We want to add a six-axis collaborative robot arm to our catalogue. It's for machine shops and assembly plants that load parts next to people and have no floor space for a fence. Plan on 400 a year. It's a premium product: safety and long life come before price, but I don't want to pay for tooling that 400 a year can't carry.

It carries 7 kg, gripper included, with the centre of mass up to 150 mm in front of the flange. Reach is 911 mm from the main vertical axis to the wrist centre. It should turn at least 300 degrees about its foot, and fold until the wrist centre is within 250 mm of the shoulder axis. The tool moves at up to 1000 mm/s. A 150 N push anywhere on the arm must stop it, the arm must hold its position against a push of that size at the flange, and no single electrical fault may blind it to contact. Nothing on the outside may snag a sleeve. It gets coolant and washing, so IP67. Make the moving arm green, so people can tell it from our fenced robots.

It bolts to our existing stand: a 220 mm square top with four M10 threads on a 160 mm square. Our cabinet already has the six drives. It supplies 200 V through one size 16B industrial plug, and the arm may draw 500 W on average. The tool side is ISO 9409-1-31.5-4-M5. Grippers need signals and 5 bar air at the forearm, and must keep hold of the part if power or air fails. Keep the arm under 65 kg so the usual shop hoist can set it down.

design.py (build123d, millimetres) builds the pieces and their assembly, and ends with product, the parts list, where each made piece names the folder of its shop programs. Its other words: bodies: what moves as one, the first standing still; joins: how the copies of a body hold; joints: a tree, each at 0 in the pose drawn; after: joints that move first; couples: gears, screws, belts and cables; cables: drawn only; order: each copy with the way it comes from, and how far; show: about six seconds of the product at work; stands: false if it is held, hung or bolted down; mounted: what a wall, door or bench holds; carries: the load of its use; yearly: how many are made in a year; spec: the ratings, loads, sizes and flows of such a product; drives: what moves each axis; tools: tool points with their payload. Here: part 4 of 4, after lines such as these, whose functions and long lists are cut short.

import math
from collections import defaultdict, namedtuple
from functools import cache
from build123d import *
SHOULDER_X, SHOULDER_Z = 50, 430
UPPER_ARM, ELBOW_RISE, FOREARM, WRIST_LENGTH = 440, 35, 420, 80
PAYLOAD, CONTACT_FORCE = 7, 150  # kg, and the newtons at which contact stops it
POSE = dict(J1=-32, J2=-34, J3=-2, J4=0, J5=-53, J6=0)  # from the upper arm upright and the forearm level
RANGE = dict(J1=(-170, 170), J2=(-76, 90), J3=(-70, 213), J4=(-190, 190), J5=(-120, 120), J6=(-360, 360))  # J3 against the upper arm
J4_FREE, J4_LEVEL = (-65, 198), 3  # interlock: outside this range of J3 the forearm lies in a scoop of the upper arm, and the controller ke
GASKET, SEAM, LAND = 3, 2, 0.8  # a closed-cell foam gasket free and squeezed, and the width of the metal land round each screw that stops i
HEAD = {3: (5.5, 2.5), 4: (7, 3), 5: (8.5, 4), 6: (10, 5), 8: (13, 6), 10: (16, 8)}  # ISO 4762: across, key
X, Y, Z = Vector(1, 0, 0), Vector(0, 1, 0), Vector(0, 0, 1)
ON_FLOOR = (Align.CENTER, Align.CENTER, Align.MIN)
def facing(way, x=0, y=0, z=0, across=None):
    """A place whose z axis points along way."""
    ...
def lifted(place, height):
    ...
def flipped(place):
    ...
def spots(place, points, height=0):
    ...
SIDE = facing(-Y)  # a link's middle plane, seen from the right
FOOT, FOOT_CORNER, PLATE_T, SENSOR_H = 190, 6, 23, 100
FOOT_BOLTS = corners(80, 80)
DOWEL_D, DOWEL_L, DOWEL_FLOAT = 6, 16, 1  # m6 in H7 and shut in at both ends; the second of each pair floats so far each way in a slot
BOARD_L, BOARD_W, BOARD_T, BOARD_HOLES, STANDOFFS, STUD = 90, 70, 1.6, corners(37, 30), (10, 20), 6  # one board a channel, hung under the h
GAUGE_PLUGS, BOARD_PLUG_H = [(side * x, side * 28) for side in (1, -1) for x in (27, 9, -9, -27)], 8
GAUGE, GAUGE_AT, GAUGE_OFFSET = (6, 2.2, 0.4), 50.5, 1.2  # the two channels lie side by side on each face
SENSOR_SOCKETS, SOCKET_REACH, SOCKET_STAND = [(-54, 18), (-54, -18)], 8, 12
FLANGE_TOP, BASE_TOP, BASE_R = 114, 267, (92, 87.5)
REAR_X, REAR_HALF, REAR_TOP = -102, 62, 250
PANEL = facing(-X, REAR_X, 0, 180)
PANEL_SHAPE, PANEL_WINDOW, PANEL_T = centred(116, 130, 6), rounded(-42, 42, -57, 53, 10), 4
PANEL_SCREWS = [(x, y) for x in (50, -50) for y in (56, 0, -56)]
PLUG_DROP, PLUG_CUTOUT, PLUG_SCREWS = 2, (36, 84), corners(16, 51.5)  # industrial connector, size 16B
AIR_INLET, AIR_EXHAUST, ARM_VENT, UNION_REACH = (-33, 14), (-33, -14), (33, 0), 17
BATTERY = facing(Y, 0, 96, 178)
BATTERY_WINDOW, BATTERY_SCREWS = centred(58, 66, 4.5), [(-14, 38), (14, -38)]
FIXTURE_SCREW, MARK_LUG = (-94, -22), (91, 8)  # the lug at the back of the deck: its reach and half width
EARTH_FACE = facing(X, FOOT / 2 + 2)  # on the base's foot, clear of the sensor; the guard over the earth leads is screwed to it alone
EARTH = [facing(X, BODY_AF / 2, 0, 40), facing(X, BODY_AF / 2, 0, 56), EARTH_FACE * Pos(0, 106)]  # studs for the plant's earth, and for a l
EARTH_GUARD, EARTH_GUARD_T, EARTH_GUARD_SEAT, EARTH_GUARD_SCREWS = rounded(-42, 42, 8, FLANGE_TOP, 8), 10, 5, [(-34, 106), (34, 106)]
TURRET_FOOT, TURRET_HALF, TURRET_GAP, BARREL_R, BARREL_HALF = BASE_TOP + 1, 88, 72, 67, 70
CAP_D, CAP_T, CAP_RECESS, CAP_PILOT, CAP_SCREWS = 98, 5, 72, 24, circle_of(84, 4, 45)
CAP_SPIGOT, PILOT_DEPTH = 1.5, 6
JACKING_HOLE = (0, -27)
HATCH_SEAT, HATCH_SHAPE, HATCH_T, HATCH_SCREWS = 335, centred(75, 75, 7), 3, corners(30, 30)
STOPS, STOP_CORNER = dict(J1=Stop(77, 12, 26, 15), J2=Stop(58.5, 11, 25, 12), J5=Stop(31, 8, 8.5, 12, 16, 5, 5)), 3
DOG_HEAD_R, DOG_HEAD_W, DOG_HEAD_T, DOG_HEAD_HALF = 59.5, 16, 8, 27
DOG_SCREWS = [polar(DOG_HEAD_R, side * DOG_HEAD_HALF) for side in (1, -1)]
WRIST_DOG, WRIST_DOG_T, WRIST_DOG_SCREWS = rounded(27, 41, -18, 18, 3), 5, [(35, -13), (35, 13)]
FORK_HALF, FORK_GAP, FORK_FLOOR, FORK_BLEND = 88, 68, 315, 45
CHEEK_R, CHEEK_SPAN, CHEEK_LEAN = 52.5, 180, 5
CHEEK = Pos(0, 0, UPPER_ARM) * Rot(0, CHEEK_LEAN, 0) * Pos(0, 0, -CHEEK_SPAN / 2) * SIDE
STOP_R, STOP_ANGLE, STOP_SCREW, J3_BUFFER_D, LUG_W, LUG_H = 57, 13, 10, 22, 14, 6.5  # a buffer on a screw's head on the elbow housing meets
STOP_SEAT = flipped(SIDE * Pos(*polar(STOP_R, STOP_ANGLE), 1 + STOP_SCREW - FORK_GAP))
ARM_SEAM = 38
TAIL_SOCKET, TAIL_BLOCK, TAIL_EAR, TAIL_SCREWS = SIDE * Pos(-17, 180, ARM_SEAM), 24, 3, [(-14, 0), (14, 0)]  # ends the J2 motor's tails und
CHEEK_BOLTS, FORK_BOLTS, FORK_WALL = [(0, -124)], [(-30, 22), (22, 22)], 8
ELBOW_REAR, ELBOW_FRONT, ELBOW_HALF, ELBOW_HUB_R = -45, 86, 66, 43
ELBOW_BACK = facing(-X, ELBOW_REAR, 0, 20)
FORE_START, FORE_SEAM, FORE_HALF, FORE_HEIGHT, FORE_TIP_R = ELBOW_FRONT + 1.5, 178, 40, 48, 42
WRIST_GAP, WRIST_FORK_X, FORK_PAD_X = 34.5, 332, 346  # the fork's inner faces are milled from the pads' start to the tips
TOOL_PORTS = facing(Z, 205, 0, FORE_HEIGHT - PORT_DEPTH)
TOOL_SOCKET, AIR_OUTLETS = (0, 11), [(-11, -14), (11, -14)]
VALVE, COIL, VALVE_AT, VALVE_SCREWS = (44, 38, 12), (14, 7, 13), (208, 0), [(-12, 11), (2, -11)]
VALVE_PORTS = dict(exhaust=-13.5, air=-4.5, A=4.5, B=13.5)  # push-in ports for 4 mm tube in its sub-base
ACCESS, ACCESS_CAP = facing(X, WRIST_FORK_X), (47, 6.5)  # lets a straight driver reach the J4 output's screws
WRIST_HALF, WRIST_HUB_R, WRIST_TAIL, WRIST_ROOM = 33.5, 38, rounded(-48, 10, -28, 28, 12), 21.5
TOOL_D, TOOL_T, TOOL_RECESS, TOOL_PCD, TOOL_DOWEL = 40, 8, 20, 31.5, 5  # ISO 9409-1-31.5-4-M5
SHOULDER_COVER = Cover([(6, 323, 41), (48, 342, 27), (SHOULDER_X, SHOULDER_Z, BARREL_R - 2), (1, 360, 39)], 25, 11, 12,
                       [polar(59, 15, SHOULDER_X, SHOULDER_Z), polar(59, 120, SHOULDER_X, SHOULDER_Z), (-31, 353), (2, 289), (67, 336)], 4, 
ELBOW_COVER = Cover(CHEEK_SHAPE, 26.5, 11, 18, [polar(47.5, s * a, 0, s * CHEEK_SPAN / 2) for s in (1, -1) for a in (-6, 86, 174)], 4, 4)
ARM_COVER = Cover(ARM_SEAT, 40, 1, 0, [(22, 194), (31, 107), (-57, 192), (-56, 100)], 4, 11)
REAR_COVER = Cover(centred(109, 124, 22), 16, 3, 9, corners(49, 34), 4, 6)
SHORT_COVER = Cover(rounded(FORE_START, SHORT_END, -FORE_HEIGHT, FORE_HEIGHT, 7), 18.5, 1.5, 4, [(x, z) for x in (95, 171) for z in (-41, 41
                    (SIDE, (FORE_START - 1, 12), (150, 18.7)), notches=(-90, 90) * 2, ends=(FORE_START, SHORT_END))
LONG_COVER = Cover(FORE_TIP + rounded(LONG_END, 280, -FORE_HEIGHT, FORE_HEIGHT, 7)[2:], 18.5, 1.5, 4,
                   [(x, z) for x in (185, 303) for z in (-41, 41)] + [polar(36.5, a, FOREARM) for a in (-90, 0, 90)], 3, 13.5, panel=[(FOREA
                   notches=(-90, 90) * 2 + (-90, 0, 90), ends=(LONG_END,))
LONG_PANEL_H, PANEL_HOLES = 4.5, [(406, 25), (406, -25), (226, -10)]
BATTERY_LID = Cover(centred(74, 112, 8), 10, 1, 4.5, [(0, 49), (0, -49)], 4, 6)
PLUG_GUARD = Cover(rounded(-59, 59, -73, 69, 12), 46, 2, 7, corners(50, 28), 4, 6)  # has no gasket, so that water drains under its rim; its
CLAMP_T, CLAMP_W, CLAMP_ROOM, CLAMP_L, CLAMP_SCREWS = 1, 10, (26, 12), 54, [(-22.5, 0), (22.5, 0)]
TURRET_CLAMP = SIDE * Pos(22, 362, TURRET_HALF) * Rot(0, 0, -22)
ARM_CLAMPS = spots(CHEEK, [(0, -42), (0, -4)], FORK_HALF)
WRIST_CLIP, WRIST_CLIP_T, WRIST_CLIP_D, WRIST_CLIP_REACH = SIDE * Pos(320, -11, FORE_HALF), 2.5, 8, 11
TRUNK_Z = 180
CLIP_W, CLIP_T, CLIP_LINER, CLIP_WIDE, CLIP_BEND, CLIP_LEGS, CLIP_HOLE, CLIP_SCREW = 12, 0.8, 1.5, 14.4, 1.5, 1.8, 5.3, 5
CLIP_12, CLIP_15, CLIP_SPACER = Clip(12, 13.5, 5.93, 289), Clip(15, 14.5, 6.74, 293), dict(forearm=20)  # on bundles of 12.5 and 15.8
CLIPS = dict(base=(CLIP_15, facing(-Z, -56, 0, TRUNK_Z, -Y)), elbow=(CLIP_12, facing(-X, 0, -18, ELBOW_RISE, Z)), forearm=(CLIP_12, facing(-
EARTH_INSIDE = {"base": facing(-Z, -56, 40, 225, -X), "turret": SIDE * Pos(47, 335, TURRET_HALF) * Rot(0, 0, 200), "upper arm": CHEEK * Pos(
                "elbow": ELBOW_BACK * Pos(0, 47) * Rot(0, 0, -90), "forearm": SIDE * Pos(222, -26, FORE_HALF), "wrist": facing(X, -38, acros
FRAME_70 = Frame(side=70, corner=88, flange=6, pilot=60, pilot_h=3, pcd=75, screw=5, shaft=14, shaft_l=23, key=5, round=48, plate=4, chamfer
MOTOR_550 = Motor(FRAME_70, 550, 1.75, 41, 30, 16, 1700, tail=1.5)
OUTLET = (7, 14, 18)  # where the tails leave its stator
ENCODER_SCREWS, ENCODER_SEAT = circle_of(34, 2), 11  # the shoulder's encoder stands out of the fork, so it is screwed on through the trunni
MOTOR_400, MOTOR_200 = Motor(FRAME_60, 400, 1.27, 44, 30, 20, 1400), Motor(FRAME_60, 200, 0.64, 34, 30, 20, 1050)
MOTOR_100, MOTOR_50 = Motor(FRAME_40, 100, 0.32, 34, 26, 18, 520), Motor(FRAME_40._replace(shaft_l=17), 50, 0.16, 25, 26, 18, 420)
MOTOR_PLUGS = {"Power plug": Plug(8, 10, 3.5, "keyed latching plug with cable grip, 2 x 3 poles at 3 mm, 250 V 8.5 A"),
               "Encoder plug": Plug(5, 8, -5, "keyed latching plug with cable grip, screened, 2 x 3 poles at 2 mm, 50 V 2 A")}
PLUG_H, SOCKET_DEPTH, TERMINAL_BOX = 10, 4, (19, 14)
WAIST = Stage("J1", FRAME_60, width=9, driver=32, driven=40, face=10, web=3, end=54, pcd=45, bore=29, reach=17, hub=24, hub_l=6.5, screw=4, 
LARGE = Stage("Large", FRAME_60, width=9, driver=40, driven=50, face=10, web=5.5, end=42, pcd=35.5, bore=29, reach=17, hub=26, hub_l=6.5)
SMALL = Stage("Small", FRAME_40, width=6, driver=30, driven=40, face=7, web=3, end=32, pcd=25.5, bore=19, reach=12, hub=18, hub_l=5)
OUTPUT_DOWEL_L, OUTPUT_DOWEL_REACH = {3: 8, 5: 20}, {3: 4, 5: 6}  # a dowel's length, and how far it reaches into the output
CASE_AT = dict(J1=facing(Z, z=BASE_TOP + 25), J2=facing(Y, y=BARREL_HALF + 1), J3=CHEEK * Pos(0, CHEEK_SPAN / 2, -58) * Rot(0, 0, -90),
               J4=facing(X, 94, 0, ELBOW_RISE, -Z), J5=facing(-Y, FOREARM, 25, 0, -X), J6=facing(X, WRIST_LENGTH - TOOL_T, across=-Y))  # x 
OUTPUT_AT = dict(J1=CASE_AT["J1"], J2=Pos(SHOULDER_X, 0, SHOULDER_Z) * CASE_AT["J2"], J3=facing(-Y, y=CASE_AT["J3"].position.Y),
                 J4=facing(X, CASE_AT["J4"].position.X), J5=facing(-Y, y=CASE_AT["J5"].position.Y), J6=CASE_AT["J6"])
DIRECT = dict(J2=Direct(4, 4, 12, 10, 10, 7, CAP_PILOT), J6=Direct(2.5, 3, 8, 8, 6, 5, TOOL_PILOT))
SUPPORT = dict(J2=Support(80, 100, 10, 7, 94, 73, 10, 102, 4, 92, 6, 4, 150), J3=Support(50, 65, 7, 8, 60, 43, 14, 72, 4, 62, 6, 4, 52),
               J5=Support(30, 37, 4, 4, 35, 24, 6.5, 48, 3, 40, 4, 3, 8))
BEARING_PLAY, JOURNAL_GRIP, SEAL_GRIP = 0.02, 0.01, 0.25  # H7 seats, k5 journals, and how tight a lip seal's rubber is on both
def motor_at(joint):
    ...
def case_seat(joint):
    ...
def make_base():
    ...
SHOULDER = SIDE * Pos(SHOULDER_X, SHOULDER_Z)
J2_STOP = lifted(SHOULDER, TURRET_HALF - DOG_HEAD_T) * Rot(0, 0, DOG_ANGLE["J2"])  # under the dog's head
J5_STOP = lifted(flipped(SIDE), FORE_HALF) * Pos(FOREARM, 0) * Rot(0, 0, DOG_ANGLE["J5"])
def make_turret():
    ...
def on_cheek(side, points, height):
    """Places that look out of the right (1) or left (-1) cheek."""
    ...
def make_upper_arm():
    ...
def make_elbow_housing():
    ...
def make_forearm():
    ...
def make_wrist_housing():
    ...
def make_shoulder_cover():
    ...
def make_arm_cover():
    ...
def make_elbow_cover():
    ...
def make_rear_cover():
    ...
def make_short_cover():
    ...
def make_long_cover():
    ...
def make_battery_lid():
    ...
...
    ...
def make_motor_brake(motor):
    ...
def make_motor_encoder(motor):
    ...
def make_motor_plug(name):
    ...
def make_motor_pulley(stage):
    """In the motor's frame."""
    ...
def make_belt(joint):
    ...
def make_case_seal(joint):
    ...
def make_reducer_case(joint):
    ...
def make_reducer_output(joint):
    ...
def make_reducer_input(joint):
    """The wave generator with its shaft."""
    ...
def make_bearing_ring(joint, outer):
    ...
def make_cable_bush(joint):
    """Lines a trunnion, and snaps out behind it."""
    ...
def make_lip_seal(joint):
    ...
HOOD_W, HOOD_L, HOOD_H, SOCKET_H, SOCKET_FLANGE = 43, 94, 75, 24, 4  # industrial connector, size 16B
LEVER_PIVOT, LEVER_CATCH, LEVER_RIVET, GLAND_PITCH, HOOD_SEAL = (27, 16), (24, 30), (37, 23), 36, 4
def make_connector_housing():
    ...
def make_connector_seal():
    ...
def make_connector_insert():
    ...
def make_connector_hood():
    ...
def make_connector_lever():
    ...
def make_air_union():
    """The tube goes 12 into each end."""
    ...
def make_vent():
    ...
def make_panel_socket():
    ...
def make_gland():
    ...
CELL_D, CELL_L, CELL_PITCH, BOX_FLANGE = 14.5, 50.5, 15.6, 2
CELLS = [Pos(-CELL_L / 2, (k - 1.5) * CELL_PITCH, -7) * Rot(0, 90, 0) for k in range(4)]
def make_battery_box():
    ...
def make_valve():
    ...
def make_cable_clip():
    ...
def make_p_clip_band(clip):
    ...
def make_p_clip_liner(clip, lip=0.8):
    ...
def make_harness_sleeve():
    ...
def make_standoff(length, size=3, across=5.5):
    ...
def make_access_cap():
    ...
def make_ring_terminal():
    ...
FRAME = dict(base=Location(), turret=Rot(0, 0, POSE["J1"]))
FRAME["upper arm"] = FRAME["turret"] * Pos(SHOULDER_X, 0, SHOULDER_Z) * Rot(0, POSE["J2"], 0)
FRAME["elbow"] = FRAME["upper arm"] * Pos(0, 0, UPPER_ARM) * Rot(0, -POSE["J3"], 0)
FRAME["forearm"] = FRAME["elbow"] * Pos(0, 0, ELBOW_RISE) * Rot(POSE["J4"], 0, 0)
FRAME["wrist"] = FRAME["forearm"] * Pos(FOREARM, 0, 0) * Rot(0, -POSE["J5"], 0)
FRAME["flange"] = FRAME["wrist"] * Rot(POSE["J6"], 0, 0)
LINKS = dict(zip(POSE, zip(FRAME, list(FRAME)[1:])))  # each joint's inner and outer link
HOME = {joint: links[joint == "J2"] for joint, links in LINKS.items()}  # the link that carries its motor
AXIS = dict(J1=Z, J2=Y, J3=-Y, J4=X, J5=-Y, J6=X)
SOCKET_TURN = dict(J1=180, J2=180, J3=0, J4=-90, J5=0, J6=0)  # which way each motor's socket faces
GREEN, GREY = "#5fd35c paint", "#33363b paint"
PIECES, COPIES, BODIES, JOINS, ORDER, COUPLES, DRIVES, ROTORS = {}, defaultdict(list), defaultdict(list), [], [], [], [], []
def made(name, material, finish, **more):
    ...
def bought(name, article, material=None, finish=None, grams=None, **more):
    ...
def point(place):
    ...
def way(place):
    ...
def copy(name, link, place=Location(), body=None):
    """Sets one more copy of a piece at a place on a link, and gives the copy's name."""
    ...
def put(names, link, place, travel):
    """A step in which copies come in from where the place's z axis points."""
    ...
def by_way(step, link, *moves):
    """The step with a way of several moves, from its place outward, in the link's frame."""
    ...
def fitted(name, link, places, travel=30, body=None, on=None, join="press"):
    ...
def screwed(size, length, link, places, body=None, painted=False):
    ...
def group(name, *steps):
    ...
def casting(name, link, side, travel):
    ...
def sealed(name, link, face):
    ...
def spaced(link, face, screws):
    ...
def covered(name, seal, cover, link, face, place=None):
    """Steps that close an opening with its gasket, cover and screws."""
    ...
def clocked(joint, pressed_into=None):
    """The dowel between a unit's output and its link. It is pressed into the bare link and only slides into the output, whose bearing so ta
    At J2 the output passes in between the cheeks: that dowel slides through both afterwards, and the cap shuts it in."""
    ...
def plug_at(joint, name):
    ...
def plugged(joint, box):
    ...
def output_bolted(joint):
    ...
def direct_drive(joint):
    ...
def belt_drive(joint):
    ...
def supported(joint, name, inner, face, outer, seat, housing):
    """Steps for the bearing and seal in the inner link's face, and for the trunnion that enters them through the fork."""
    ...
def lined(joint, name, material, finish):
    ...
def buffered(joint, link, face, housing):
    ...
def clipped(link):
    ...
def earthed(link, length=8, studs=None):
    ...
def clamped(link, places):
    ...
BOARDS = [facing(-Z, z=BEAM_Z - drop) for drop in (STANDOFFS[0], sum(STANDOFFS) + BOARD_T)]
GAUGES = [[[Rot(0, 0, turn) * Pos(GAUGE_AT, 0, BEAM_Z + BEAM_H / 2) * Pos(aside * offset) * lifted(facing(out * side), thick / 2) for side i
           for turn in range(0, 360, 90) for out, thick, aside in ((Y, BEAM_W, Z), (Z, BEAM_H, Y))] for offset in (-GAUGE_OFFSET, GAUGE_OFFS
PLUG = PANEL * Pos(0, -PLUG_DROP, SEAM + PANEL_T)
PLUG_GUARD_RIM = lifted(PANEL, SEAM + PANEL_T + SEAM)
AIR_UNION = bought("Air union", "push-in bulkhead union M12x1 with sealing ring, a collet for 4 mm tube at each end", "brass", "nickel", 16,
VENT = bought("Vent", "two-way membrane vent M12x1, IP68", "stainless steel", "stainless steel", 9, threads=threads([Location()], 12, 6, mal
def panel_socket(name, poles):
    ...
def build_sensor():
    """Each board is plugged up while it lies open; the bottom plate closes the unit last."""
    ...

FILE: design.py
def build_base():
    floor, washer = Location(), bought("Washer", "ISO7089 M10")
    stop = [buffered("J1", "base", case_seat("J1"), "Base-1"), fitted(made("J1 stop dog", "alloy steel 42CrMo4", "zinc steel"), "base", [lifted(case_seat("J1"), -STOPS["J1"].depth)])]
    base = group("base", casting("Base", "base", Z, 10), *stop, *belt_drive("J1"), *clipped("base"), *earthed("base"))
    socket = "industrial connector set 16B, 72 poles, 250 V 10 A: bulkhead housing, levers, inserts, hood with two M25 glands"
    housing = [copy(bought("Connector housing", socket, "die-cast aluminium", "#5a5f66 paint", 150), "base", PLUG),
               copy(bought("Connector seal", socket, "rubber NBR", "black rubber", 3), "base", lifted(PLUG, SOCKET_H - HOOD_SEAL)),
               copy(bought("Connector insert", socket, "PC", "grey plastic", 110), "base", PLUG),
               *[copy(bought("Connector lever", socket, "stainless steel", "stainless steel", 25), "base", PLUG * Rot(0, 0, turn)) for turn in (0, 180)],
               copy(bought("Connector hood", socket, "die-cast aluminium", "#5a5f66 paint", 330), "base", PLUG),
               *[copy(bought("Cable gland", socket, "brass", "nickel", 70), "base", PLUG * Pos(0, y, SOCKET_H + HOOD_H)) for y in (GLAND_PITCH / 2, -GLAND_PITCH / 2)]]
    box = fitted(bought("Battery box", "flanged battery holder 4 x AA, 6 V, with 0.2 A resettable fuse and blocking diode", "ABS", "black plastic", 25), "base", [BATTERY])
    cells = [copy(bought("Cell", "CELL AA"), "base", BATTERY * at) for at in CELLS]
    JOINS.extend([cell, box["put"][0], "snap"] for cell in cells)
    anchor = bought("Floor bolt", "socket head anchor screw M10, class 12.9, zinc flake", "steel", "zinc flake steel", 36)
    anchored = [by_way(fitted(name, "base", [Pos(x, y, z)]), "base", Z * 41, Vector(x, y)) for x, y in FOOT_BOLTS for name, z in ((washer, PLATE_T), (anchor, PLATE_T + 2))]
    return [*anchored, put(base, "base", floor, 30), fitted(washer, "base", spots(floor, FOOT_BOLTS, FLANGE_TOP)), screwed(10, 45, "base", spots(floor, FOOT_BOLTS, FLANGE_TOP + 2)),
            sealed("Connector gasket", "base", PANEL), spaced("base", PANEL, PANEL_SCREWS),
            fitted(made("Connector plate", "mild steel S235", GREY), "base", [lifted(PANEL, SEAM)]), screwed(4, 12, "base", spots(PANEL, PANEL_SCREWS, SEAM + PANEL_T)),
            *[fitted(name, "base", spots(PANEL, [at], SEAM + PANEL_T)) for name, at in ((AIR_UNION, AIR_INLET), (AIR_UNION, AIR_EXHAUST), (VENT, ARM_VENT))],
            put(housing, "base", PLUG, 30), screwed(4, 8, "base", spots(PLUG, PLUG_SCREWS, SOCKET_FLANGE)),
            box, screwed(3, 8, "base", spots(BATTERY, BATTERY_SCREWS, BOX_FLANGE)), put(cells, "base", BATTERY, 30), *covered("Battery lid", "Battery gasket", BATTERY_LID, "base", BATTERY),
            *earthed("base", 6, EARTH), screwed(6, 8, "base", spots(floor, [FIXTURE_SCREW], REAR_TOP)),
            fitted(made("Earth guard", "aluminium 6061-T6", GREY), "base", [EARTH_FACE]),
            screwed(4, 12, "base", spots(EARTH_FACE, EARTH_GUARD_SCREWS, EARTH_GUARD_SEAT)),
            fitted(made("Plug guard", "aluminium A356", GREY), "base", [PLUG_GUARD_RIM], 130),
            screwed(4, 12, "base", spots(PLUG_GUARD_RIM, PLUG_GUARD.screws, PLUG_GUARD.seat))]


def build_turret():
    hatch = Pos(0, 0, HATCH_SEAT)
    turret = group("turret", casting("Turret", "turret", Z, 10), clocked("J1", "Turret-1"))
    return [put(turret, "turret", Location(), 40), output_bolted("J1"),
            *lined("J1", "Waist tube", "acetal (POM)", "white plastic"), *earthed("turret"),
            sealed("Hatch gasket", "turret", hatch), spaced("turret", hatch, HATCH_SCREWS), fitted(made("Hatch plate", "mild steel S235", GREEN), "turret", [lifted(hatch, SEAM)], 170),
            screwed(4, 12, "turret", spots(hatch, HATCH_SCREWS, SEAM + HATCH_T), painted=True)]


def build_upper_arm():
    cap = lifted(flipped(SHOULDER), TURRET_HALF)
    bearing, pin = supported("J2", "Shoulder trunnion", "upper arm", lifted(SIDE, BARREL_HALF), "turret", lifted(SHOULDER, BARREL_HALF + SUPPORT["J2"].stand), "Upper arm-1")
    buffers = buffered("J2", "upper arm", lifted(SIDE, BARREL_HALF), "Upper arm-1")
    plug = bought("Fork plug", "ISO4026 M6x5", finish=GREEN)
    plugs = [fitted(plug, "upper arm", on_cheek(side, FORK_BOLTS, FORK_GAP + 5)) for side in (1, -1)]
    arm = group("upper arm", casting("Upper arm", "upper arm", Z, 10), *plugs, *direct_drive("J2"), *bearing, buffers)
    pilot = fitted(made("Shoulder pilot", "steel C45", "blackened steel"), "turret", [lifted(OUTPUT_AT["J2"], -PILOT_DEPTH)])
    return [put(arm, "turret", Location(), 160), pilot, *pin, clocked("J2"), output_bolted("J2"),
            fitted(made("J2 stop dog", "steel C45", "zinc steel"), "turret", [J2_STOP], 50), screwed(6, 16, "turret", spots(J2_STOP, DOG_SCREWS, DOG_HEAD_T)),
            put(["Motor 550 W encoder-1"], "upper arm", SIDE, 30), screwed(3, 16, "upper arm", [motor_at("J2") * at for at in encoder_screws(ENCODER_SEAT)]),
            fitted(made("Shoulder cap", "aluminium 6061-T6", GREEN), "turret", [cap]),
            screwed(4, 10, "turret", spots(cap, CAP_SCREWS, 2), painted=True), fitted(bought("Blanking plug", "ISO4026 M6x5"), "turret", spots(cap, [JACKING_HOLE], CAP_T))]


def build_elbow():
    bearing, pin = supported("J3", "Elbow trunnion", "elbow", lifted(SIDE, ELBOW_HALF), "upper arm", CHEEK * Pos(0, CHEEK_SPAN / 2, ELBOW_HALF + SUPPORT["J3"].stand), "Elbow housing-1")
    housing = group("elbow housing", casting("Elbow housing", "elbow", Z, 10), clocked("J3", "Elbow housing-1"), *bearing, screwed(STOP_SCREW, 16, "elbow", [STOP_SEAT]),
                    fitted(bought("J3 buffer", "polyurethane buffer sleeve, 90 Shore A", "TPU", "black rubber", 2), "elbow", [STOP_SEAT], on=f"Screw M{STOP_SCREW}x16-1"))
    return [put(housing, "upper arm", Location(), 120), *belt_drive("J3"), output_bolted("J3"), *pin, *belt_drive("J4"), *clipped("elbow")]


def build_forearm():
    valve = SIDE * Pos(*VALVE_AT, FORE_HALF)
    inside = [{**step, "travel": WRIST_FORK_X} for step in (output_bolted("J4"), *lined("J4", "Forearm tube", "aluminium 6061-T6", "aluminium"))]  # through the access hole
    cap = bought("Access cap", f"sealing end cap {ACCESS_CAP[0]} x {ACCESS_CAP[1]}, nbr on steel", "rubber NBR", GREEN, 14)
    forearm = group("forearm", casting("Forearm", "forearm", X, 10), clocked("J4", "Forearm-1"))
    return [put(forearm, "forearm", facing(X), 30), *inside, fitted(cap, "forearm", [ACCESS], on="Forearm-1"), *clipped("forearm"),
            fitted(panel_socket("Tool socket", 8), "forearm", spots(TOOL_PORTS, [TOOL_SOCKET])), fitted(AIR_UNION, "forearm", spots(TOOL_PORTS, AIR_OUTLETS)),
            fitted(bought("Solenoid valve", "miniature pneumatic solenoid valve 5/2, two coils, detented, on a sub-base with a check valve in its supply port, 24 V 0.5 W a coil",
                          "aluminium", "grey plastic", 60), "forearm", [valve]),
            screwed(3, 12, "forearm", spots(valve, VALVE_SCREWS, 6))]


def build_wrist():
    bearing, pin = supported("J5", "Wrist trunnion", "wrist", lifted(SIDE, WRIST_HALF), "forearm", SIDE * Pos(FOREARM, 0, FORE_HALF), "Wrist housing-1")
    housing = group("wrist housing", casting("Wrist housing", "wrist", X, 10), clocked("J5", "Wrist housing-1"), *bearing, *earthed("wrist", 6),
                    buffered("J5", "wrist", lifted(flipped(SIDE), WRIST_HALF), "Wrist housing-1"))
    dog = [fitted(made("J5 stop dog", "alloy steel 42CrMo4", "zinc steel"), "forearm", [J5_STOP]), screwed(3, 10, "forearm", spots(J5_STOP, WRIST_DOG_SCREWS, WRIST_DOG_T))]
    flange = group("tool flange", fitted(made("Tool flange", "steel C45", "blackened steel"), "flange", [OUTPUT_AT["J6"]]), clocked("J6", "Tool flange-1"))
    return [put(housing, "forearm", facing(X), 110), *dog, *belt_drive("J5"), output_bolted("J5"), *pin, *direct_drive("J6"),
            put(flange, "flange", OUTPUT_AT["J6"], 30), output_bolted("J6")]


def close_covers():
    socket = fitted(bought("Tail socket", "flanged socket block for a power and an encoder plug, on the shoulder motor's tails", "PBT", "black plastic", 9), "upper arm", [TAIL_SOCKET])
    steps = [socket, screwed(3, 8, "upper arm", spots(TAIL_SOCKET, TAIL_SCREWS, TAIL_EAR)), *plugged("J2", socket["put"][0]),
             *clamped("turret", [TURRET_CLAMP]), *clamped("upper arm", ARM_CLAMPS), *earthed("upper arm"), *earthed("elbow"), *earthed("forearm"),
             fitted(bought("Cable clip", f"nylon cable clip for {WRIST_CLIP_D} mm, M3", "PA6", "black plastic", 1), "forearm", [WRIST_CLIP]), screwed(3, 8, "forearm", [lifted(WRIST_CLIP, WRIST_CLIP_T)]),
             *covered("Shoulder cover", "Shoulder gasket", SHOULDER_COVER, "turret", lifted(SIDE, TURRET_HALF)),
             *covered("Arm cover", "Arm gasket", ARM_COVER, "upper arm", lifted(SIDE, ARM_SEAM), Pos(0, 0, 0)),
             *covered("Rear cover", "Rear gasket", REAR_COVER, "elbow", ELBOW_BACK)]
    for turn in (Location(), Rot(180, 0, 0)):
        steps += [*covered("Elbow cover", "Elbow gasket", ELBOW_COVER, "upper arm", lifted(CHEEK * turn, FORK_HALF)),
                  *covered("Short cover", "Short gasket", SHORT_COVER, "forearm", lifted(SIDE * turn, FORE_HALF)),
                  *covered("Long cover", "Long gasket", LONG_COVER, "forearm", lifted(SIDE * turn, FORE_HALF)),
                  fitted(bought("Blanking screw", "ISO4026 M3x4"), "forearm", spots(SIDE * turn, PANEL_HOLES, FORE_HALF + SEAM + LONG_COVER.height + LONG_PANEL_H))]
    return steps


for stage_of_work in (build_sensor, build_base, build_turret, build_upper_arm, build_elbow, build_forearm, build_wrist, close_covers):
    ORDER.extend(stage_of_work())

# Cables but for the earth lead. The leads are loose, fine-stranded ETFE cores in greased braided sleeves, so that each core twists by itself.
# A lead has its place in the harness where that lies flat, where all ten are bunched (J1), and where the last seven are (J4).
BLACK, BLUE, SIGNAL, EARTH_WIRE = "black rubber", "#2b6fd0 plastic", "grey plastic", "#b5b52a plastic"
Lead = namedtuple("Lead", "d finish flat ten seven", defaults=[None])
LEADS = dict(J2=Lead(5, BLACK, (-9.2, -2.5), (-4.7, -2.7)), J3=Lead(5, BLACK, (-9.2, 2.5), (-4.9, 2.3)),  # 4 x 0.5 mm2 and the brake pair, as for J1
             J4=Lead(4, BLACK, (9, -2.3), (5.7, -1.6)), J5=Lead(4, BLACK, (0, -2.3), (-0.4, -1.4), (0.1, -4.3)), J6=Lead(4, BLACK, (4.4, -2.3), (3.3, -4.9), (3.6, -2.3)),  # 6 x 0.25 mm2
             encoder=Lead(4.5, SIGNAL, (-4.4, -2.3), (-0.9, -5.6), (-3.5, -2)),  # three screened pairs
             tool=Lead(4.5, SIGNAL, (-4.4, 2.3), (-1.4, 5.5), (-3.1, 2.5)),  # 12 x 0.14 mm2
             air=Lead(4, BLUE, (0, 2.3), (2.8, 1.1), (0.3, 0)), exhaust=Lead(4, BLUE, (4.4, 2.3), (2.9, 5.1), (2.9, 3.1)),
             earth=Lead(2.5, EARTH_WIRE, (9, 2.3), (6.5, 1.5), (5, 0.6)))  # 1.5 mm2
UNDER_COVER, OVER_MOTOR = TURRET_HALF + CLAMP_ROOM[1] / 2, 29
CONNECTOR_X = PLUG.position.X


def on(link, *points):
    """Corners of a cable, given in a link's frame."""
    return [(link, (FRAME[link] * (p if isinstance(p, Location) else Pos(*p))).position) for p in points]


TRUNK = (on("base", (CONNECTOR_X, 0, TRUNK_Z), (0, 0, TRUNK_Z))
         + on("turret", (0, 0, 320), (5, -UNDER_COVER, 320), (SHOULDER_X + 1, -UNDER_COVER, SHOULDER_Z - 2))
         + on("upper arm", (0, -UNDER_COVER, OVER_MOTOR), (0, -43, OVER_MOTOR), (-12, -9, 95), CHEEK * Pos(0, -85, 12), CHEEK * Pos(0, -85, UNDER_COVER), (0, -UNDER_COVER, UPPER_ARM))
         + on("elbow", (0, -38, 0), (0, -38, ELBOW_RISE), (0, 0, ELBOW_RISE)) + on("forearm", (164, 0, 0)))
SHOULDER_LEG, CHEEK_LEG, ELBOW_LEG = 3, 9, 11  # the trunk is clamped flat along the first two of these legs, and bunched again from the third


def beside(leg, column, row):
    """The trunk's corners, moved sideways as measured across one of its clamped legs."""
    def carried(corners_, offset):
        out = []
        for (_, a), (link, b), (_, c) in zip(corners_, corners_[1:], corners_[2:]):
            into, away = (b - a).normalized(), (c - b).normalized()
            mitre = -offset.dot(away) / (1 + into.dot(away))
            out.append((link, b + offset + into * mitre))
            offset += (into + away) * mitre
        return out + [(corners_[-1][0], corners_[-1][1] + offset)]

    outward = Plane(FRAME["turret"] * SIDE).z_dir
    across = (TRUNK[leg + 1][1] - TRUNK[leg][1]).normalized().cross(outward)
    shift = across * column + outward * row
    return carried(TRUNK[leg + 1::-1], shift)[::-1] + carried(TRUNK[leg:], shift)


def lane(name):
    lead = LEADS[name]
    return (beside(SHOULDER_LEG, *lead.ten)[:SHOULDER_LEG] + beside(SHOULDER_LEG, *lead.flat)[SHOULDER_LEG:CHEEK_LEG - 1]
            + beside(CHEEK_LEG, *lead.flat)[CHEEK_LEG - 1:ELBOW_LEG] + beside(CHEEK_LEG, *lead.seven or lead.flat)[ELBOW_LEG:])


def cable(d, finish, route):
    """A cable along corners, bent at each to a radius of three diameters."""
    def entry(link, at, heading):
        return [link, [round(v, 2) for v in at], [round(v, 4) for v in heading]]

    headings = [(b - a).normalized() for (_, a), (_, b) in zip(route, route[1:])]
    through_ = [entry(*route[0], headings[0])]
    for (link, at), into, away in zip(route[1:], headings, headings[1:]):
        lead = max(3.05 * d * math.tan(math.radians(into.get_angle(away)) / 2), 1)
        through_ += [entry(link, at - into * lead, into), entry(link, at + away * lead, away)]
    return {"d": d, "finish": finish, "through": through_ + [entry(*route[-1], headings[-1])]}


def laid(name, route):
    return cable(LEADS[name].d, LEADS[name].finish, route)


def part_way(route, leg, part):
    """Where a lead leaves or joins one leg of the trunk."""
    (_, start), (link, end) = route[leg:leg + 2]
    return [(link, start + (end - start) * part)]


def out_of_plug(joint, lead):
    """The encoder bus goes on from the side of a plug."""
    return on(HOME[joint], *[plug_at(joint, ENCODER) * Pos(-MOTOR_PLUGS[ENCODER].thick / 2 - out, 0, PLUG_H - 3) for out in (0, lead)])


def into_plug(joint, name, lead=0):
    return on(HOME[joint], *[lifted(plug_at(joint, name), PLUG_H + out) for out in ([lead, 0] if lead else [0])])


def j2_tail(name):
    """From the outlet on the J2 stator, up the arm and into the back of the tail socket."""
    offset = MOTOR_PLUGS[name].offset
    start = motor_at("J2") * Rot(0, 0, SOCKET_TURN["J2"]) * Pos((FRAME_70.side + OUTLET[0]) / 2, OUTLET[1] / 2, -MOTOR_550.stator / 2 - 2 + 0.65 * offset)
    return on("upper arm", start, start * Pos(0, 68, 0), *under(TAIL_SOCKET, (offset, -TAIL_BLOCK / 2 - 1), 22, 0))


def to_wrist(z, out, up):
    """Past the J5 motor at height z, through the clip under the long cover, and up to the wrist's trunnion."""
    y = -FORE_HALF - WRIST_CLIP_D / 2 - 1.2 - out
    return on("forearm", (200, -10, z), (256, -10, z), (256, y, z), (280, y, z), (308, y, up), (368, y, up), (390, y - 5, up))


def into_valve(port, x=247):
    y, z = -FORE_HALF - VALVE[2] / 2, VALVE_PORTS[port]
    return on("forearm", (x, -14, z), (x, y, z), (VALVE_AT[0] + VALVE[0] / 2 - 1, y, z))


def under(place, at, *depths):
    return [place * Pos(*at, -depth) for depth in depths]


def to_stud(link, *before):
    return on(link, *[EARTH_INSIDE[link] * Pos(*p) for p in (*before, (6, 0, 1.5))])


def from_panel(name, port):
    """A hose from its union into the trunk."""
    inner_end = UNION_REACH - SEAM - PANEL_T
    return on("base", *under(PANEL, port, inner_end, inner_end + 11)) + [("base", lane(name)[0][1] + X * (CLIPS["base"][1].position.X - CONNECTOR_X - 18))] + lane(name)[1:]


def to_board(board, plug, start, drop=4):
    """Down from start, then across under a board and up into one of its plugs."""
    top = board * Pos(*plug, BOARD_T + BOARD_PLUG_H)
    return on("base", start, (*point(start)[:2], top.position.Z - drop), lifted(top, drop), top)


def gauge_lead(board, gauge, plug):
    side = 2 * BOARDS.index(board) - 1
    start = gauge * Pos(1.5 * side, 0, 0.9)
    if way(gauge)[2] > 0:
        return on("base", start) + to_board(board, plug, start * Pos(0, 7 * side, 0))
    return to_board(board, plug, start)


POWER, ENCODER = MOTOR_PLUGS
BUS, BOND = lane("encoder"), lane("earth")
CABLES = [
    *[laid(name, on("base", *[(x, 0, plug_at("J1", plug).position.Z + 16) for x in (CONNECTOR_X, -70)]) + into_plug("J1", plug, 25)) for name, plug in (("J2", POWER), ("encoder", ENCODER))],
    laid("J2", lane("J2")[:8] + into_plug("J2", POWER, 14)),
    *[laid(name, j2_tail(plug)) for name, plug in (("J2", POWER), ("encoder", ENCODER))],
    laid("J3", lane("J3")[:8] + into_plug("J3", POWER, 45)),
    laid("J4", lane("J4")[:ELBOW_LEG] + on("elbow", (5, -66, -9), (-10, -50, -11)) + into_plug("J4", POWER, 10)),
    laid("J5", lane("J5") + into_plug("J5", POWER, 25)),
    laid("J6", lane("J6") + to_wrist(-20, -0.6, -2.2) + into_plug("J6", POWER, 24)),
    laid("encoder", BUS[:8] + into_plug("J2", ENCODER, 14)),  # from plug to plug
    laid("encoder", out_of_plug("J2", 15) + on("upper arm", (-40, 0, 156)) + into_plug("J3", ENCODER, 20)),
    laid("encoder", out_of_plug("J3", 50) + part_way(BUS, 8, 0.55) + BUS[9:11] + part_way(BUS, 10, 0.6) + on("elbow", (-12, -45, -5)) + into_plug("J4", ENCODER, 11)),
    laid("encoder", out_of_plug("J4", 15) + on("elbow", (-45, -36, 33)) + BUS[12:] + on("forearm", (228, -3, -4)) + into_plug("J5", ENCODER, 6)),
    laid("encoder", out_of_plug("J5", 30) + to_wrist(0, -0.4, 2)[4:] + into_plug("J6", ENCODER, 24)),
    laid("tool", lane("tool") + on("forearm", *under(TOOL_PORTS, TOOL_SOCKET, 31, SOCKET_REACH))),
    *[laid(name, from_panel(name, port) + into_valve(name)) for name, port in (("air", AIR_INLET), ("exhaust", AIR_EXHAUST))],
    *[laid("air", on("forearm", *under(TOOL_PORTS, at, UNION_REACH, UNION_REACH + 18)) + into_valve(port, 251)) for at, port in zip(AIR_OUTLETS, "AB")],
    *[cable(2, "red plastic", on("forearm", *under(TOOL_PORTS, (side, TOOL_SOCKET[1]), SOCKET_REACH, 16), (241 + side, -4, 22), (241 + side, -44, 24 + side), (198 - side, -44, 28 + side),
                                 (198 - side, -44, VALVE[1] / 2))) for side in (-1.2, 1.2)],  # a pair for each of the valve's coils, from the tool lead's end
    cable(2.5, "red plastic", on("base", *under(BATTERY, (-15, 8), 16, 66), (CONNECTOR_X, 12, 160))),  # encoder back-up
    *[cable(4, SIGNAL, on("base", (x, y, SENSOR_H + SOCKET_STAND), (x, y, 142), (CONNECTOR_X, y / 2, 142))) for x, y in SENSOR_SOCKETS],  # sensor channels
    *[cable(1.5, SIGNAL, to_board(board, (0, 0), Pos(*at, SENSOR_H - SOCKET_REACH), 5)) for board, at in zip(BOARDS, SENSOR_SOCKETS)],  # their flat tails
    *[cable(1, "white plastic", gauge_lead(board, gauge, GAUGE_PLUGS[-k])) for board, channel in zip(BOARDS, GAUGES) for k, bridge in enumerate(channel) for gauge in bridge],
    laid("earth", on("base", EARTH[1] * Pos(6, 0, 1.5), EARTH[1] * Pos(20, 0, 9), EARTH[2] * Pos(20, 0, 3), EARTH[2] * Pos(6, 0, 2.5))),  # slack across the sensor, under the earth guard
    laid("earth", on("base", (CONNECTOR_X, 12, 212), (-88, 12, 212)) + to_stud("base", (18, 0, 3))),
    laid("earth", BOND[:4] + to_stud("turret")),  # from stud to stud
    laid("earth", to_stud("turret") + part_way(BOND, 3, 0.3) + BOND[4:10] + part_way(BOND, 9, 0.32) + to_stud("upper arm")),
    laid("earth", to_stud("upper arm") + part_way(BOND, 9, 0.41) + BOND[10:13] + part_way(BOND, 12, 0.9) + to_stud("elbow", (24, 0, 3))),
    laid("earth", to_stud("elbow", (24, 0, 3))[::-1] + part_way(BOND, 13, 0.1) + BOND[14:] + to_wrist(-25, 2.6, -0.8)[:3] + to_stud("forearm")),
    laid("earth", to_stud("forearm") + to_wrist(-25, 2.6, -0.8)[3:] + on("wrist", (0, -53, 9), (0, -20, 9), (-16, -19, 12), (-35, -17, 12)) + to_stud("wrist")),
]

if __name__ == "__main__":
    def placed(name, piece):
        return [place * piece for place in COPIES[name]]

    assembly = Compound(children=[
        *placed("Bottom plate", make_bottom_plate()),  # Bottom plate
        *placed("Sensing body", make_sensing_body()),  # Sensing body
        *placed("Top plate", make_top_plate()),  # Top plate
        *placed("Sensor board", make_sensor_board()),  # Sensor board
        *placed("Sensor seal", make_sensor_seal()),  # Sensor seal
        *placed("Base", make_base()),  # Base
        *placed("Large reducer pulley", make_large_reducer_pulley()),  # Large reducer pulley
        *placed("J1 motor plate", make_j1_motor_plate()),  # J1 motor plate
        *placed("J1 reducer pulley", make_j1_reducer_pulley()),  # J1 reducer pulley
        *placed("J1 stop dog", make_j1_stop_dog()),  # J1 stop dog
        *placed("J1 buffer", make_j1_buffer()),  # J1 buffer
        *placed("Connector gasket", make_connector_gasket()),  # Connector gasket
        *placed("Connector plate", make_connector_plate()),  # Connector plate
        *placed("Battery gasket", make_battery_gasket()),  # Battery gasket
        *placed("Battery lid", make_battery_lid()),  # Battery lid
        *placed("Earth guard", make_earth_guard()),  # Earth guard
        *placed("Plug guard", make_plug_guard()),  # Plug guard
        *placed("Turret", make_turret()),  # Turret
        *placed("Waist tube", make_waist_tube()),  # Waist tube
        *placed("Hatch gasket", make_hatch_gasket()),  # Hatch gasket
        *placed("Hatch plate", make_hatch_plate()),  # Hatch plate
        *placed("Shoulder trunnion", make_shoulder_trunnion()),  # Shoulder trunnion
        *placed("Upper arm", make_upper_arm()),  # Upper arm
        *placed("J2 stop dog", make_j2_stop_dog()),  # J2 stop dog
        *placed("J2 buffer", make_j2_buffer()),  # J2 buffer
        *placed("Shoulder pilot", make_shoulder_pilot()),  # Shoulder pilot
        *placed("Shoulder cap", make_shoulder_cap()),  # Shoulder cap
        *placed("Elbow trunnion", make_elbow_trunnion()),  # Elbow trunnion
        *placed("Elbow housing", make_elbow_housing()),  # Elbow housing
        *placed("J3 motor plate", make_j3_motor_plate()),  # J3 motor plate
        *placed("Small reducer pulley", make_small_reducer_pulley()),  # Small reducer pulley
        *placed("Small motor plate", make_small_motor_plate()),  # Small motor plate
        *placed("Forearm tube", make_forearm_tube()),  # Forearm tube
        *placed("Forearm", make_forearm()),  # Forearm
        *placed("Wrist trunnion", make_wrist_trunnion()),  # Wrist trunnion
        *placed("Wrist housing", make_wrist_housing()),  # Wrist housing
        *placed("J5 stop dog", make_j5_stop_dog()),  # J5 stop dog
        *placed("J5 buffer", make_j5_buffer()),  # J5 buffer
        *placed("Wrist adapter", make_wrist_adapter()),  # Wrist adapter
        *placed("Tool flange", make_tool_flange()),  # Tool flange
        *placed("Harness clamp", make_harness_clamp()),  # Harness clamp
        *placed("Shoulder gasket", make_shoulder_gasket()),  # Shoulder gasket
        *placed("Shoulder cover", make_shoulder_cover()),  # Shoulder cover
        *placed("Arm gasket", make_arm_gasket()),  # Arm gasket
        *placed("Arm cover", make_arm_cover()),  # Arm cover
        *placed("Rear gasket", make_rear_gasket()),  # Rear gasket
        *placed("Rear cover", make_rear_cover()),  # Rear cover
        *placed("Elbow gasket", make_elbow_gasket()),  # Elbow gasket
        *placed("Elbow cover", make_elbow_cover()),  # Elbow cover
        *placed("Short gasket", make_short_gasket()),  # Short gasket
        *placed("Short cover", make_short_cover()),  # Short cover
        *placed("Long gasket", make_long_gasket()),  # Long gasket
        *placed("Long cover", make_long_cover()),  # Long cover
        *placed("Strain gauge", Box(*GAUGE, align=ON_FLOOR)),  # Strain gauge
        *placed("Dowel", sleeve(0, DOWEL_D, 0, DOWEL_L)),  # Dowel
        *placed("Standoff 10", make_standoff(STANDOFFS[0])),  # Standoff 10
        *placed("Standoff 20", make_standoff(STANDOFFS[1])),  # Standoff 20
        *placed("Sensor socket", make_panel_socket()),  # Sensor socket
        *placed("Output dowel 3", sleeve(0, 3, 0, OUTPUT_DOWEL_L[3])),  # Output dowel 3
        *placed("Output dowel 5", sleeve(0, 5, 0, OUTPUT_DOWEL_L[5])),  # Output dowel 5
        *placed("J3 buffer", sleeve(HEAD[STOP_SCREW][0] - SEAL_GRIP, J3_BUFFER_D, 0, STOP_SCREW)),  # J3 buffer
        *placed("Seam washer", sleeve(*SEAM_WASHER, 0, SEAM)),  # Seam washer
        *placed("Harness sleeve", make_harness_sleeve()),  # Harness sleeve
        *placed("Access cap", make_access_cap()),  # Access cap

        *placed("J1 reducer case", make_reducer_case("J1")),  # J1 reducer case
        *placed("J1 reducer output", make_reducer_output("J1")),  # J1 reducer output
        *placed("J1 wave generator", make_reducer_input("J1")),  # J1 wave generator
        *placed("J1 case seal", make_case_seal("J1")),  # J1 case seal
        *placed("Motor 400 W stator", make_motor_stator(MOTOR_400)),  # Motor 400 W stator
        *placed("Motor 400 W rotor", make_motor_rotor(MOTOR_400)),  # Motor 400 W rotor
        *placed("Motor 400 W brake", make_motor_brake(MOTOR_400)),  # Motor 400 W brake
        *placed("Motor 400 W encoder", make_motor_encoder(MOTOR_400)),  # Motor 400 W encoder
        *placed("Large motor pulley", make_motor_pulley(LARGE)),  # Large motor pulley
        *placed("J1 motor pulley", make_motor_pulley(WAIST)),  # J1 motor pulley
        *placed("J1 belt", make_belt("J1")),  # J1 belt
        *placed("Power plug", make_motor_plug(POWER)),  # Power plug
        *placed("Encoder plug", make_motor_plug(ENCODER)),  # Encoder plug
        *placed("P-clip 15 band", make_p_clip_band(CLIP_15)),  # P-clip 15 band
        *placed("P-clip 15 liner", make_p_clip_liner(CLIP_15)),  # P-clip 15 liner
        *placed("Earth terminal", make_ring_terminal()),  # Earth terminal
        *placed("Connector housing", make_connector_housing()),  # Connector housing
        *placed("Connector seal", make_connector_seal()),  # Connector seal
        *placed("Connector insert", make_connector_insert()),  # Connector insert
        *placed("Connector lever", make_connector_lever()),  # Connector lever
        *placed("Connector hood", make_connector_hood()),  # Connector hood
        *placed("Cable gland", make_gland()),  # Cable gland
        *placed("Battery box", make_battery_box()),  # Battery box
        *placed("Cell", sleeve(0, CELL_D, 0, CELL_L)),  # Cell
        *placed("Washer", sleeve(10.5, 20, 0, 2)),  # Washer
        *placed("Floor bolt", make_screw(10, PLATE_T + 2)),  # Floor bolt
        *placed("Air union", make_air_union()),  # Air union
        *placed("Vent", make_vent()),  # Vent
        *placed("J2 bearing outer ring", make_bearing_ring("J2", outer=True)),  # J2 bearing outer ring
        *placed("J2 bearing inner ring", make_bearing_ring("J2", outer=False)),  # J2 bearing inner ring
        *placed("J2 lip seal", make_lip_seal("J2")),  # J2 lip seal
        *placed("J2 cable bush", make_cable_bush("J2")),  # J2 cable bush
        *placed("J2 reducer case", make_reducer_case("J2")),  # J2 reducer case
        *placed("J2 reducer output", make_reducer_output("J2")),  # J2 reducer output
        *placed("J2 wave generator", make_reducer_input("J2")),  # J2 wave generator
        *placed("J2 case seal", make_case_seal("J2")),  # J2 case seal
        *placed("Motor 550 W stator", make_motor_stator(MOTOR_550)),  # Motor 550 W stator
        *placed("Motor 550 W rotor", make_motor_rotor(MOTOR_550)),  # Motor 550 W rotor
        *placed("Motor 550 W brake", make_motor_brake(MOTOR_550)),  # Motor 550 W brake
        *placed("Motor 550 W encoder", make_motor_encoder(MOTOR_550)),  # Motor 550 W encoder
        *placed("Tail socket", make_tail_socket()),  # Tail socket
        *placed("J2 output plug", make_set_screw(DIRECT["J2"].plug, DIRECT["J2"].plug_l)),  # J2 output plug
        *placed("J6 output plug", make_set_screw(DIRECT["J6"].plug, DIRECT["J6"].plug_l)),  # J6 output plug
        *placed("Blanking plug", make_set_screw(6, 5)),  # Blanking plug
        *placed("Fork plug", make_set_screw(6, 5)),  # Fork plug
        *placed("J3 bearing outer ring", make_bearing_ring("J3", outer=True)),  # J3 bearing outer ring
        *placed("J3 bearing inner ring", make_bearing_ring("J3", outer=False)),  # J3 bearing inner ring
        *placed("J3 lip seal", make_lip_seal("J3")),  # J3 lip seal
        *placed("J3 cable bush", make_cable_bush("J3")),  # J3 cable bush
        *placed("J3 reducer case", make_reducer_case("J3")),  # J3 reducer case
        *placed("J3 reducer output", make_reducer_output("J3")),  # J3 reducer output
        *placed("J3 wave generator", make_reducer_input("J3")),  # J3 wave generator
        *placed("J3 case seal", make_case_seal("J3")),  # J3 case seal
        *placed("Motor 200 W stator", make_motor_stator(MOTOR_200)),  # Motor 200 W stator
        *placed("Motor 200 W rotor", make_motor_rotor(MOTOR_200)),  # Motor 200 W rotor
        *placed("Motor 200 W brake", make_motor_brake(MOTOR_200)),  # Motor 200 W brake
        *placed("Motor 200 W encoder", make_motor_encoder(MOTOR_200)),  # Motor 200 W encoder
        *placed("J3 belt", make_belt("J3")),  # J3 belt
        *placed("J4 reducer case", make_reducer_case("J4")),  # J4 reducer case
        *placed("J4 reducer output", make_reducer_output("J4")),  # J4 reducer output
        *placed("J4 wave generator", make_reducer_input("J4")),  # J4 wave generator
        *placed("J4 case seal", make_case_seal("J4")),  # J4 case seal
        *placed("Motor 100 W stator", make_motor_stator(MOTOR_100)),  # Motor 100 W stator
        *placed("Motor 100 W rotor", make_motor_rotor(MOTOR_100)),  # Motor 100 W rotor
        *placed("Motor 100 W brake", make_motor_brake(MOTOR_100)),  # Motor 100 W brake
        *placed("Motor 100 W encoder", make_motor_encoder(MOTOR_100)),  # Motor 100 W encoder
        *placed("Small motor pulley", make_motor_pulley(SMALL)),  # Small motor pulley
        *placed("J4 belt", make_belt("J4")),  # J4 belt
        *placed("P-clip 12 band", make_p_clip_band(CLIP_12)),  # P-clip 12 band
        *placed("P-clip 12 liner", make_p_clip_liner(CLIP_12)),  # P-clip 12 liner
        *placed("Clip spacer", sleeve(CLIP_HOLE, 10, 0, CLIP_SPACER["forearm"])),  # Clip spacer
        *placed("Tool socket", make_panel_socket()),  # Tool socket
        *placed("Solenoid valve", make_valve()),  # Solenoid valve
        *placed("J5 bearing outer ring", make_bearing_ring("J5", outer=True)),  # J5 bearing outer ring
        *placed("J5 bearing inner ring", make_bearing_ring("J5", outer=False)),  # J5 bearing inner ring
        *placed("J5 lip seal", make_lip_seal("J5")),  # J5 lip seal
        *placed("J5 cable bush", make_cable_bush("J5")),  # J5 cable bush
        *placed("J5 reducer case", make_reducer_case("J5")),  # J5 reducer case
        *placed("J5 reducer output", make_reducer_output("J5")),  # J5 reducer output
        *placed("J5 wave generator", make_reducer_input("J5")),  # J5 wave generator
        *placed("J5 case seal", make_case_seal("J5")),  # J5 case seal
        *placed("J5 belt", make_belt("J5")),  # J5 belt
        *placed("Motor 50 W stator", make_motor_stator(MOTOR_50)),  # Motor 50 W stator
        *placed("Motor 50 W rotor", make_motor_rotor(MOTOR_50)),  # Motor 50 W rotor
        *placed("Motor 50 W brake", make_motor_brake(MOTOR_50)),  # Motor 50 W brake
        *placed("Motor 50 W encoder", make_motor_encoder(MOTOR_50)),  # Motor 50 W encoder
        *placed("J6 reducer case", make_reducer_case("J6")),  # J6 reducer case
        *placed("J6 reducer output", make_reducer_output("J6")),  # J6 reducer output
        *placed("J6 wave generator", make_reducer_input("J6")),  # J6 wave generator
        *placed("Cable clip", make_cable_clip()),  # Cable clip
        *placed("Screw M3x10", make_screw(3, 10)),  # Screw M3x10
        *placed("Screw M8x25", make_screw(8, 25)),  # Screw M8x25
        *placed("Screw M4x10", make_screw(4, 10)),  # Screw M4x10
        *placed("Set screw", make_set_screw(3, 4)),  # Set screw
        *placed("Screw M4x16", make_screw(4, 16)),  # Screw M4x16
        *placed("Screw M5x12", make_screw(5, 12)),  # Screw M5x12
        *placed("Screw M5x10", make_screw(5, 10)),  # Screw M5x10
        *placed("Screw M4x8", make_screw(4, 8)),  # Screw M4x8
        *placed("Screw M10x45", make_screw(10, 45)),  # Screw M10x45
        *placed("Screw M3x8", make_screw(3, 8)),  # Screw M3x8
        *placed("Screw M4x6", make_screw(4, 6)),  # Screw M4x6
        *placed("Screw M6x8", make_screw(6, 8)),  # Screw M6x8
        *placed("Cover screw M4x10", make_screw(4, 10)),  # Cover screw M4x10
        *placed("Screw M4x12", make_screw(4, 12)),  # Screw M4x12
        *placed("Screw M5x20", make_screw(5, 20)),  # Screw M5x20
        *placed("Screw M10x16", make_screw(10, 16)),  # Screw M10x16
        *placed("Screw M6x16", make_screw(6, 16)),  # Screw M6x16
        *placed("Screw M5x65", make_screw(5, 65)),  # Screw M5x65
        *placed("Screw M3x16", make_screw(3, 16)),  # Screw M3x16
        *placed("Cover screw M4x12", make_screw(4, 12)),  # Cover screw M4x12
        *placed("Screw M3x12", make_screw(3, 12)),  # Screw M3x12
        *placed("Screw M5x30", make_screw(5, 30)),  # Screw M5x30
        *placed("Screw M3x25", make_screw(3, 25)),  # Screw M3x25
        *placed("Screw M3x6", make_screw(3, 6)),  # Screw M3x6
        *placed("Cover screw M4x16", make_screw(4, 16)),  # Cover screw M4x16
        *placed("Cover screw M4x20", make_screw(4, 20)),  # Cover screw M4x20
        *placed("Cover screw M3x16", make_screw(3, 16)),  # Cover screw M3x16
        *placed("Cover screw M3x20", make_screw(3, 20)),  # Cover screw M3x20
        *placed("Blanking screw", make_set_screw(3, 4)),  # Blanking screw
    ])


def reach_to(**angles):
    assert J4_FREE[0] <= angles.get("J3", 0) <= J4_FREE[1] or abs(angles["J4"]) <= J4_LEVEL, "the interlock forbids this pose"
    return {joint: angle - POSE[joint] for joint, angle in angles.items()}


FLOOR_BOLTS = [name for name in BODIES["base"] if name.startswith("Floor bolt")]
product = {
    "name": "Collaborative robot arm, 7 kg, 911 mm",
    "yearly": 400,
    "pieces": PIECES,
    "bodies": dict(BODIES),
    "joins": JOINS,
    "joints": [{"name": joint, "type": "hinge", "on": inner, "moves": outer, "at": point(FRAME[HOME[joint]] * CASE_AT[joint]), "axis": way(FRAME[outer] * facing(AXIS[joint])),
                "range": [limit - POSE[joint] for limit in RANGE[joint]], **({"after": {"J4": 0}} if joint == "J3" else {})}
               for joint, (inner, outer) in LINKS.items()] + ROTORS,
    "couples": COUPLES,
    "drives": DRIVES,
    "carries": [{"on": ["Tool flange-1"], "newtons": round(9.81 * PAYLOAD)}],
    "tools": [{"on": "Tool flange-1", "at": point(FRAME["flange"] * Pos(WRIST_LENGTH, 0, 0)), "payload_kg": PAYLOAD}],
    # Rails, all from the controller's cabinet, where each has its breaker or fuse, through the 72-pole connector (250 V, 10 A a pole):
    #   six three-phase amplifier outputs, 200 V: J1 2.6 A (held to 4 for the stop's sake), J2 3.5 A (6.65), J3 1.5 A (2.06), J4 1.1 A (1.98), J5 1.1 A (1.36), J6 0.6 A (1.8);
    #   the limits of J2 to J5 hold each to its gear's peak torque
    #   24 V, 1.8 A from the brake output for the six brakes; 24 V, 1 A for the tool socket; 24 V, 0.1 A for the valve
    #   5 V, 1 A for the six encoders; 5 V, 0.3 A for each sensor channel; 6 V from the four cells, bridged in the connector, keeps the encoders' counts
    # One power lead a motor carries its three phases, earth and brake pair to its channel of the six-axis amplifier.
    # The encoders share a screened serial bus with their supply and back-up pairs, and have plugs of their own.
    # Each set of gauges goes to its own board, socket and RS-485 line; the two safety processors compare them, and both watch the motor currents for a squeeze between links. The tool lead carries the tool's inputs and outputs and the valve's two coils.
    # The stop buttons on cabinet and pendant open two contactors ahead of the amplifier and cut the brake rail, so that the brakes close.
    # Air at 5 bar goes to the valve and on to two outlets, and the exhaust is piped back to the connector plate. Arm and sensor each breathe through a vent of their own.
    # A pulse on either coil shifts the valve, and its detent keeps it there without power; the check valve keeps the gripper's air if the supply fails.
    # The finished harness is threaded outward from the base, plugs first and one at a time, then the hoses.
    "cables": CABLES,
    "order": ORDER,
    "show": [{"move": reach_to(J1=-80, J2=35, J3=0, J4=0, J5=-55, J6=0), "seconds": 1.5},
             {"move": reach_to(J2=55, J3=-5, J5=-30), "seconds": 0.8},
             {"move": reach_to(J2=10, J3=5, J5=-85), "seconds": 0.9},
             {"move": reach_to(J1=60, J2=25, J3=25, J4=90, J5=50, J6=180), "seconds": 1.6},
             {"move": reach_to(J2=40, J3=45, J6=-180), "seconds": 1},
             {"move": reach_to(**POSE), "seconds": 1.6}],
    "stands": False,
    "mounted": ["Bottom plate-1", *FLOOR_BOLTS],
    "spec": {"grams": 57000, "volts": 200, "watts": 500, "ip": 67, "mates": [["Tool flange-1", f"PCD {TOOL_PCD}"]],
             "loads": [{"on": "Tool flange-1", "newtons": CONTACT_FORCE, "way": way(FRAME["wrist"] * SIDE)}],
             "flows": [{"of": "air", "bar": 5, "in": point(PANEL * Pos(*AIR_INLET, 12)), "out": point(FRAME["forearm"] * TOOL_PORTS * Pos(*AIR_OUTLETS[0], 8)), "bore": 2}]},
}
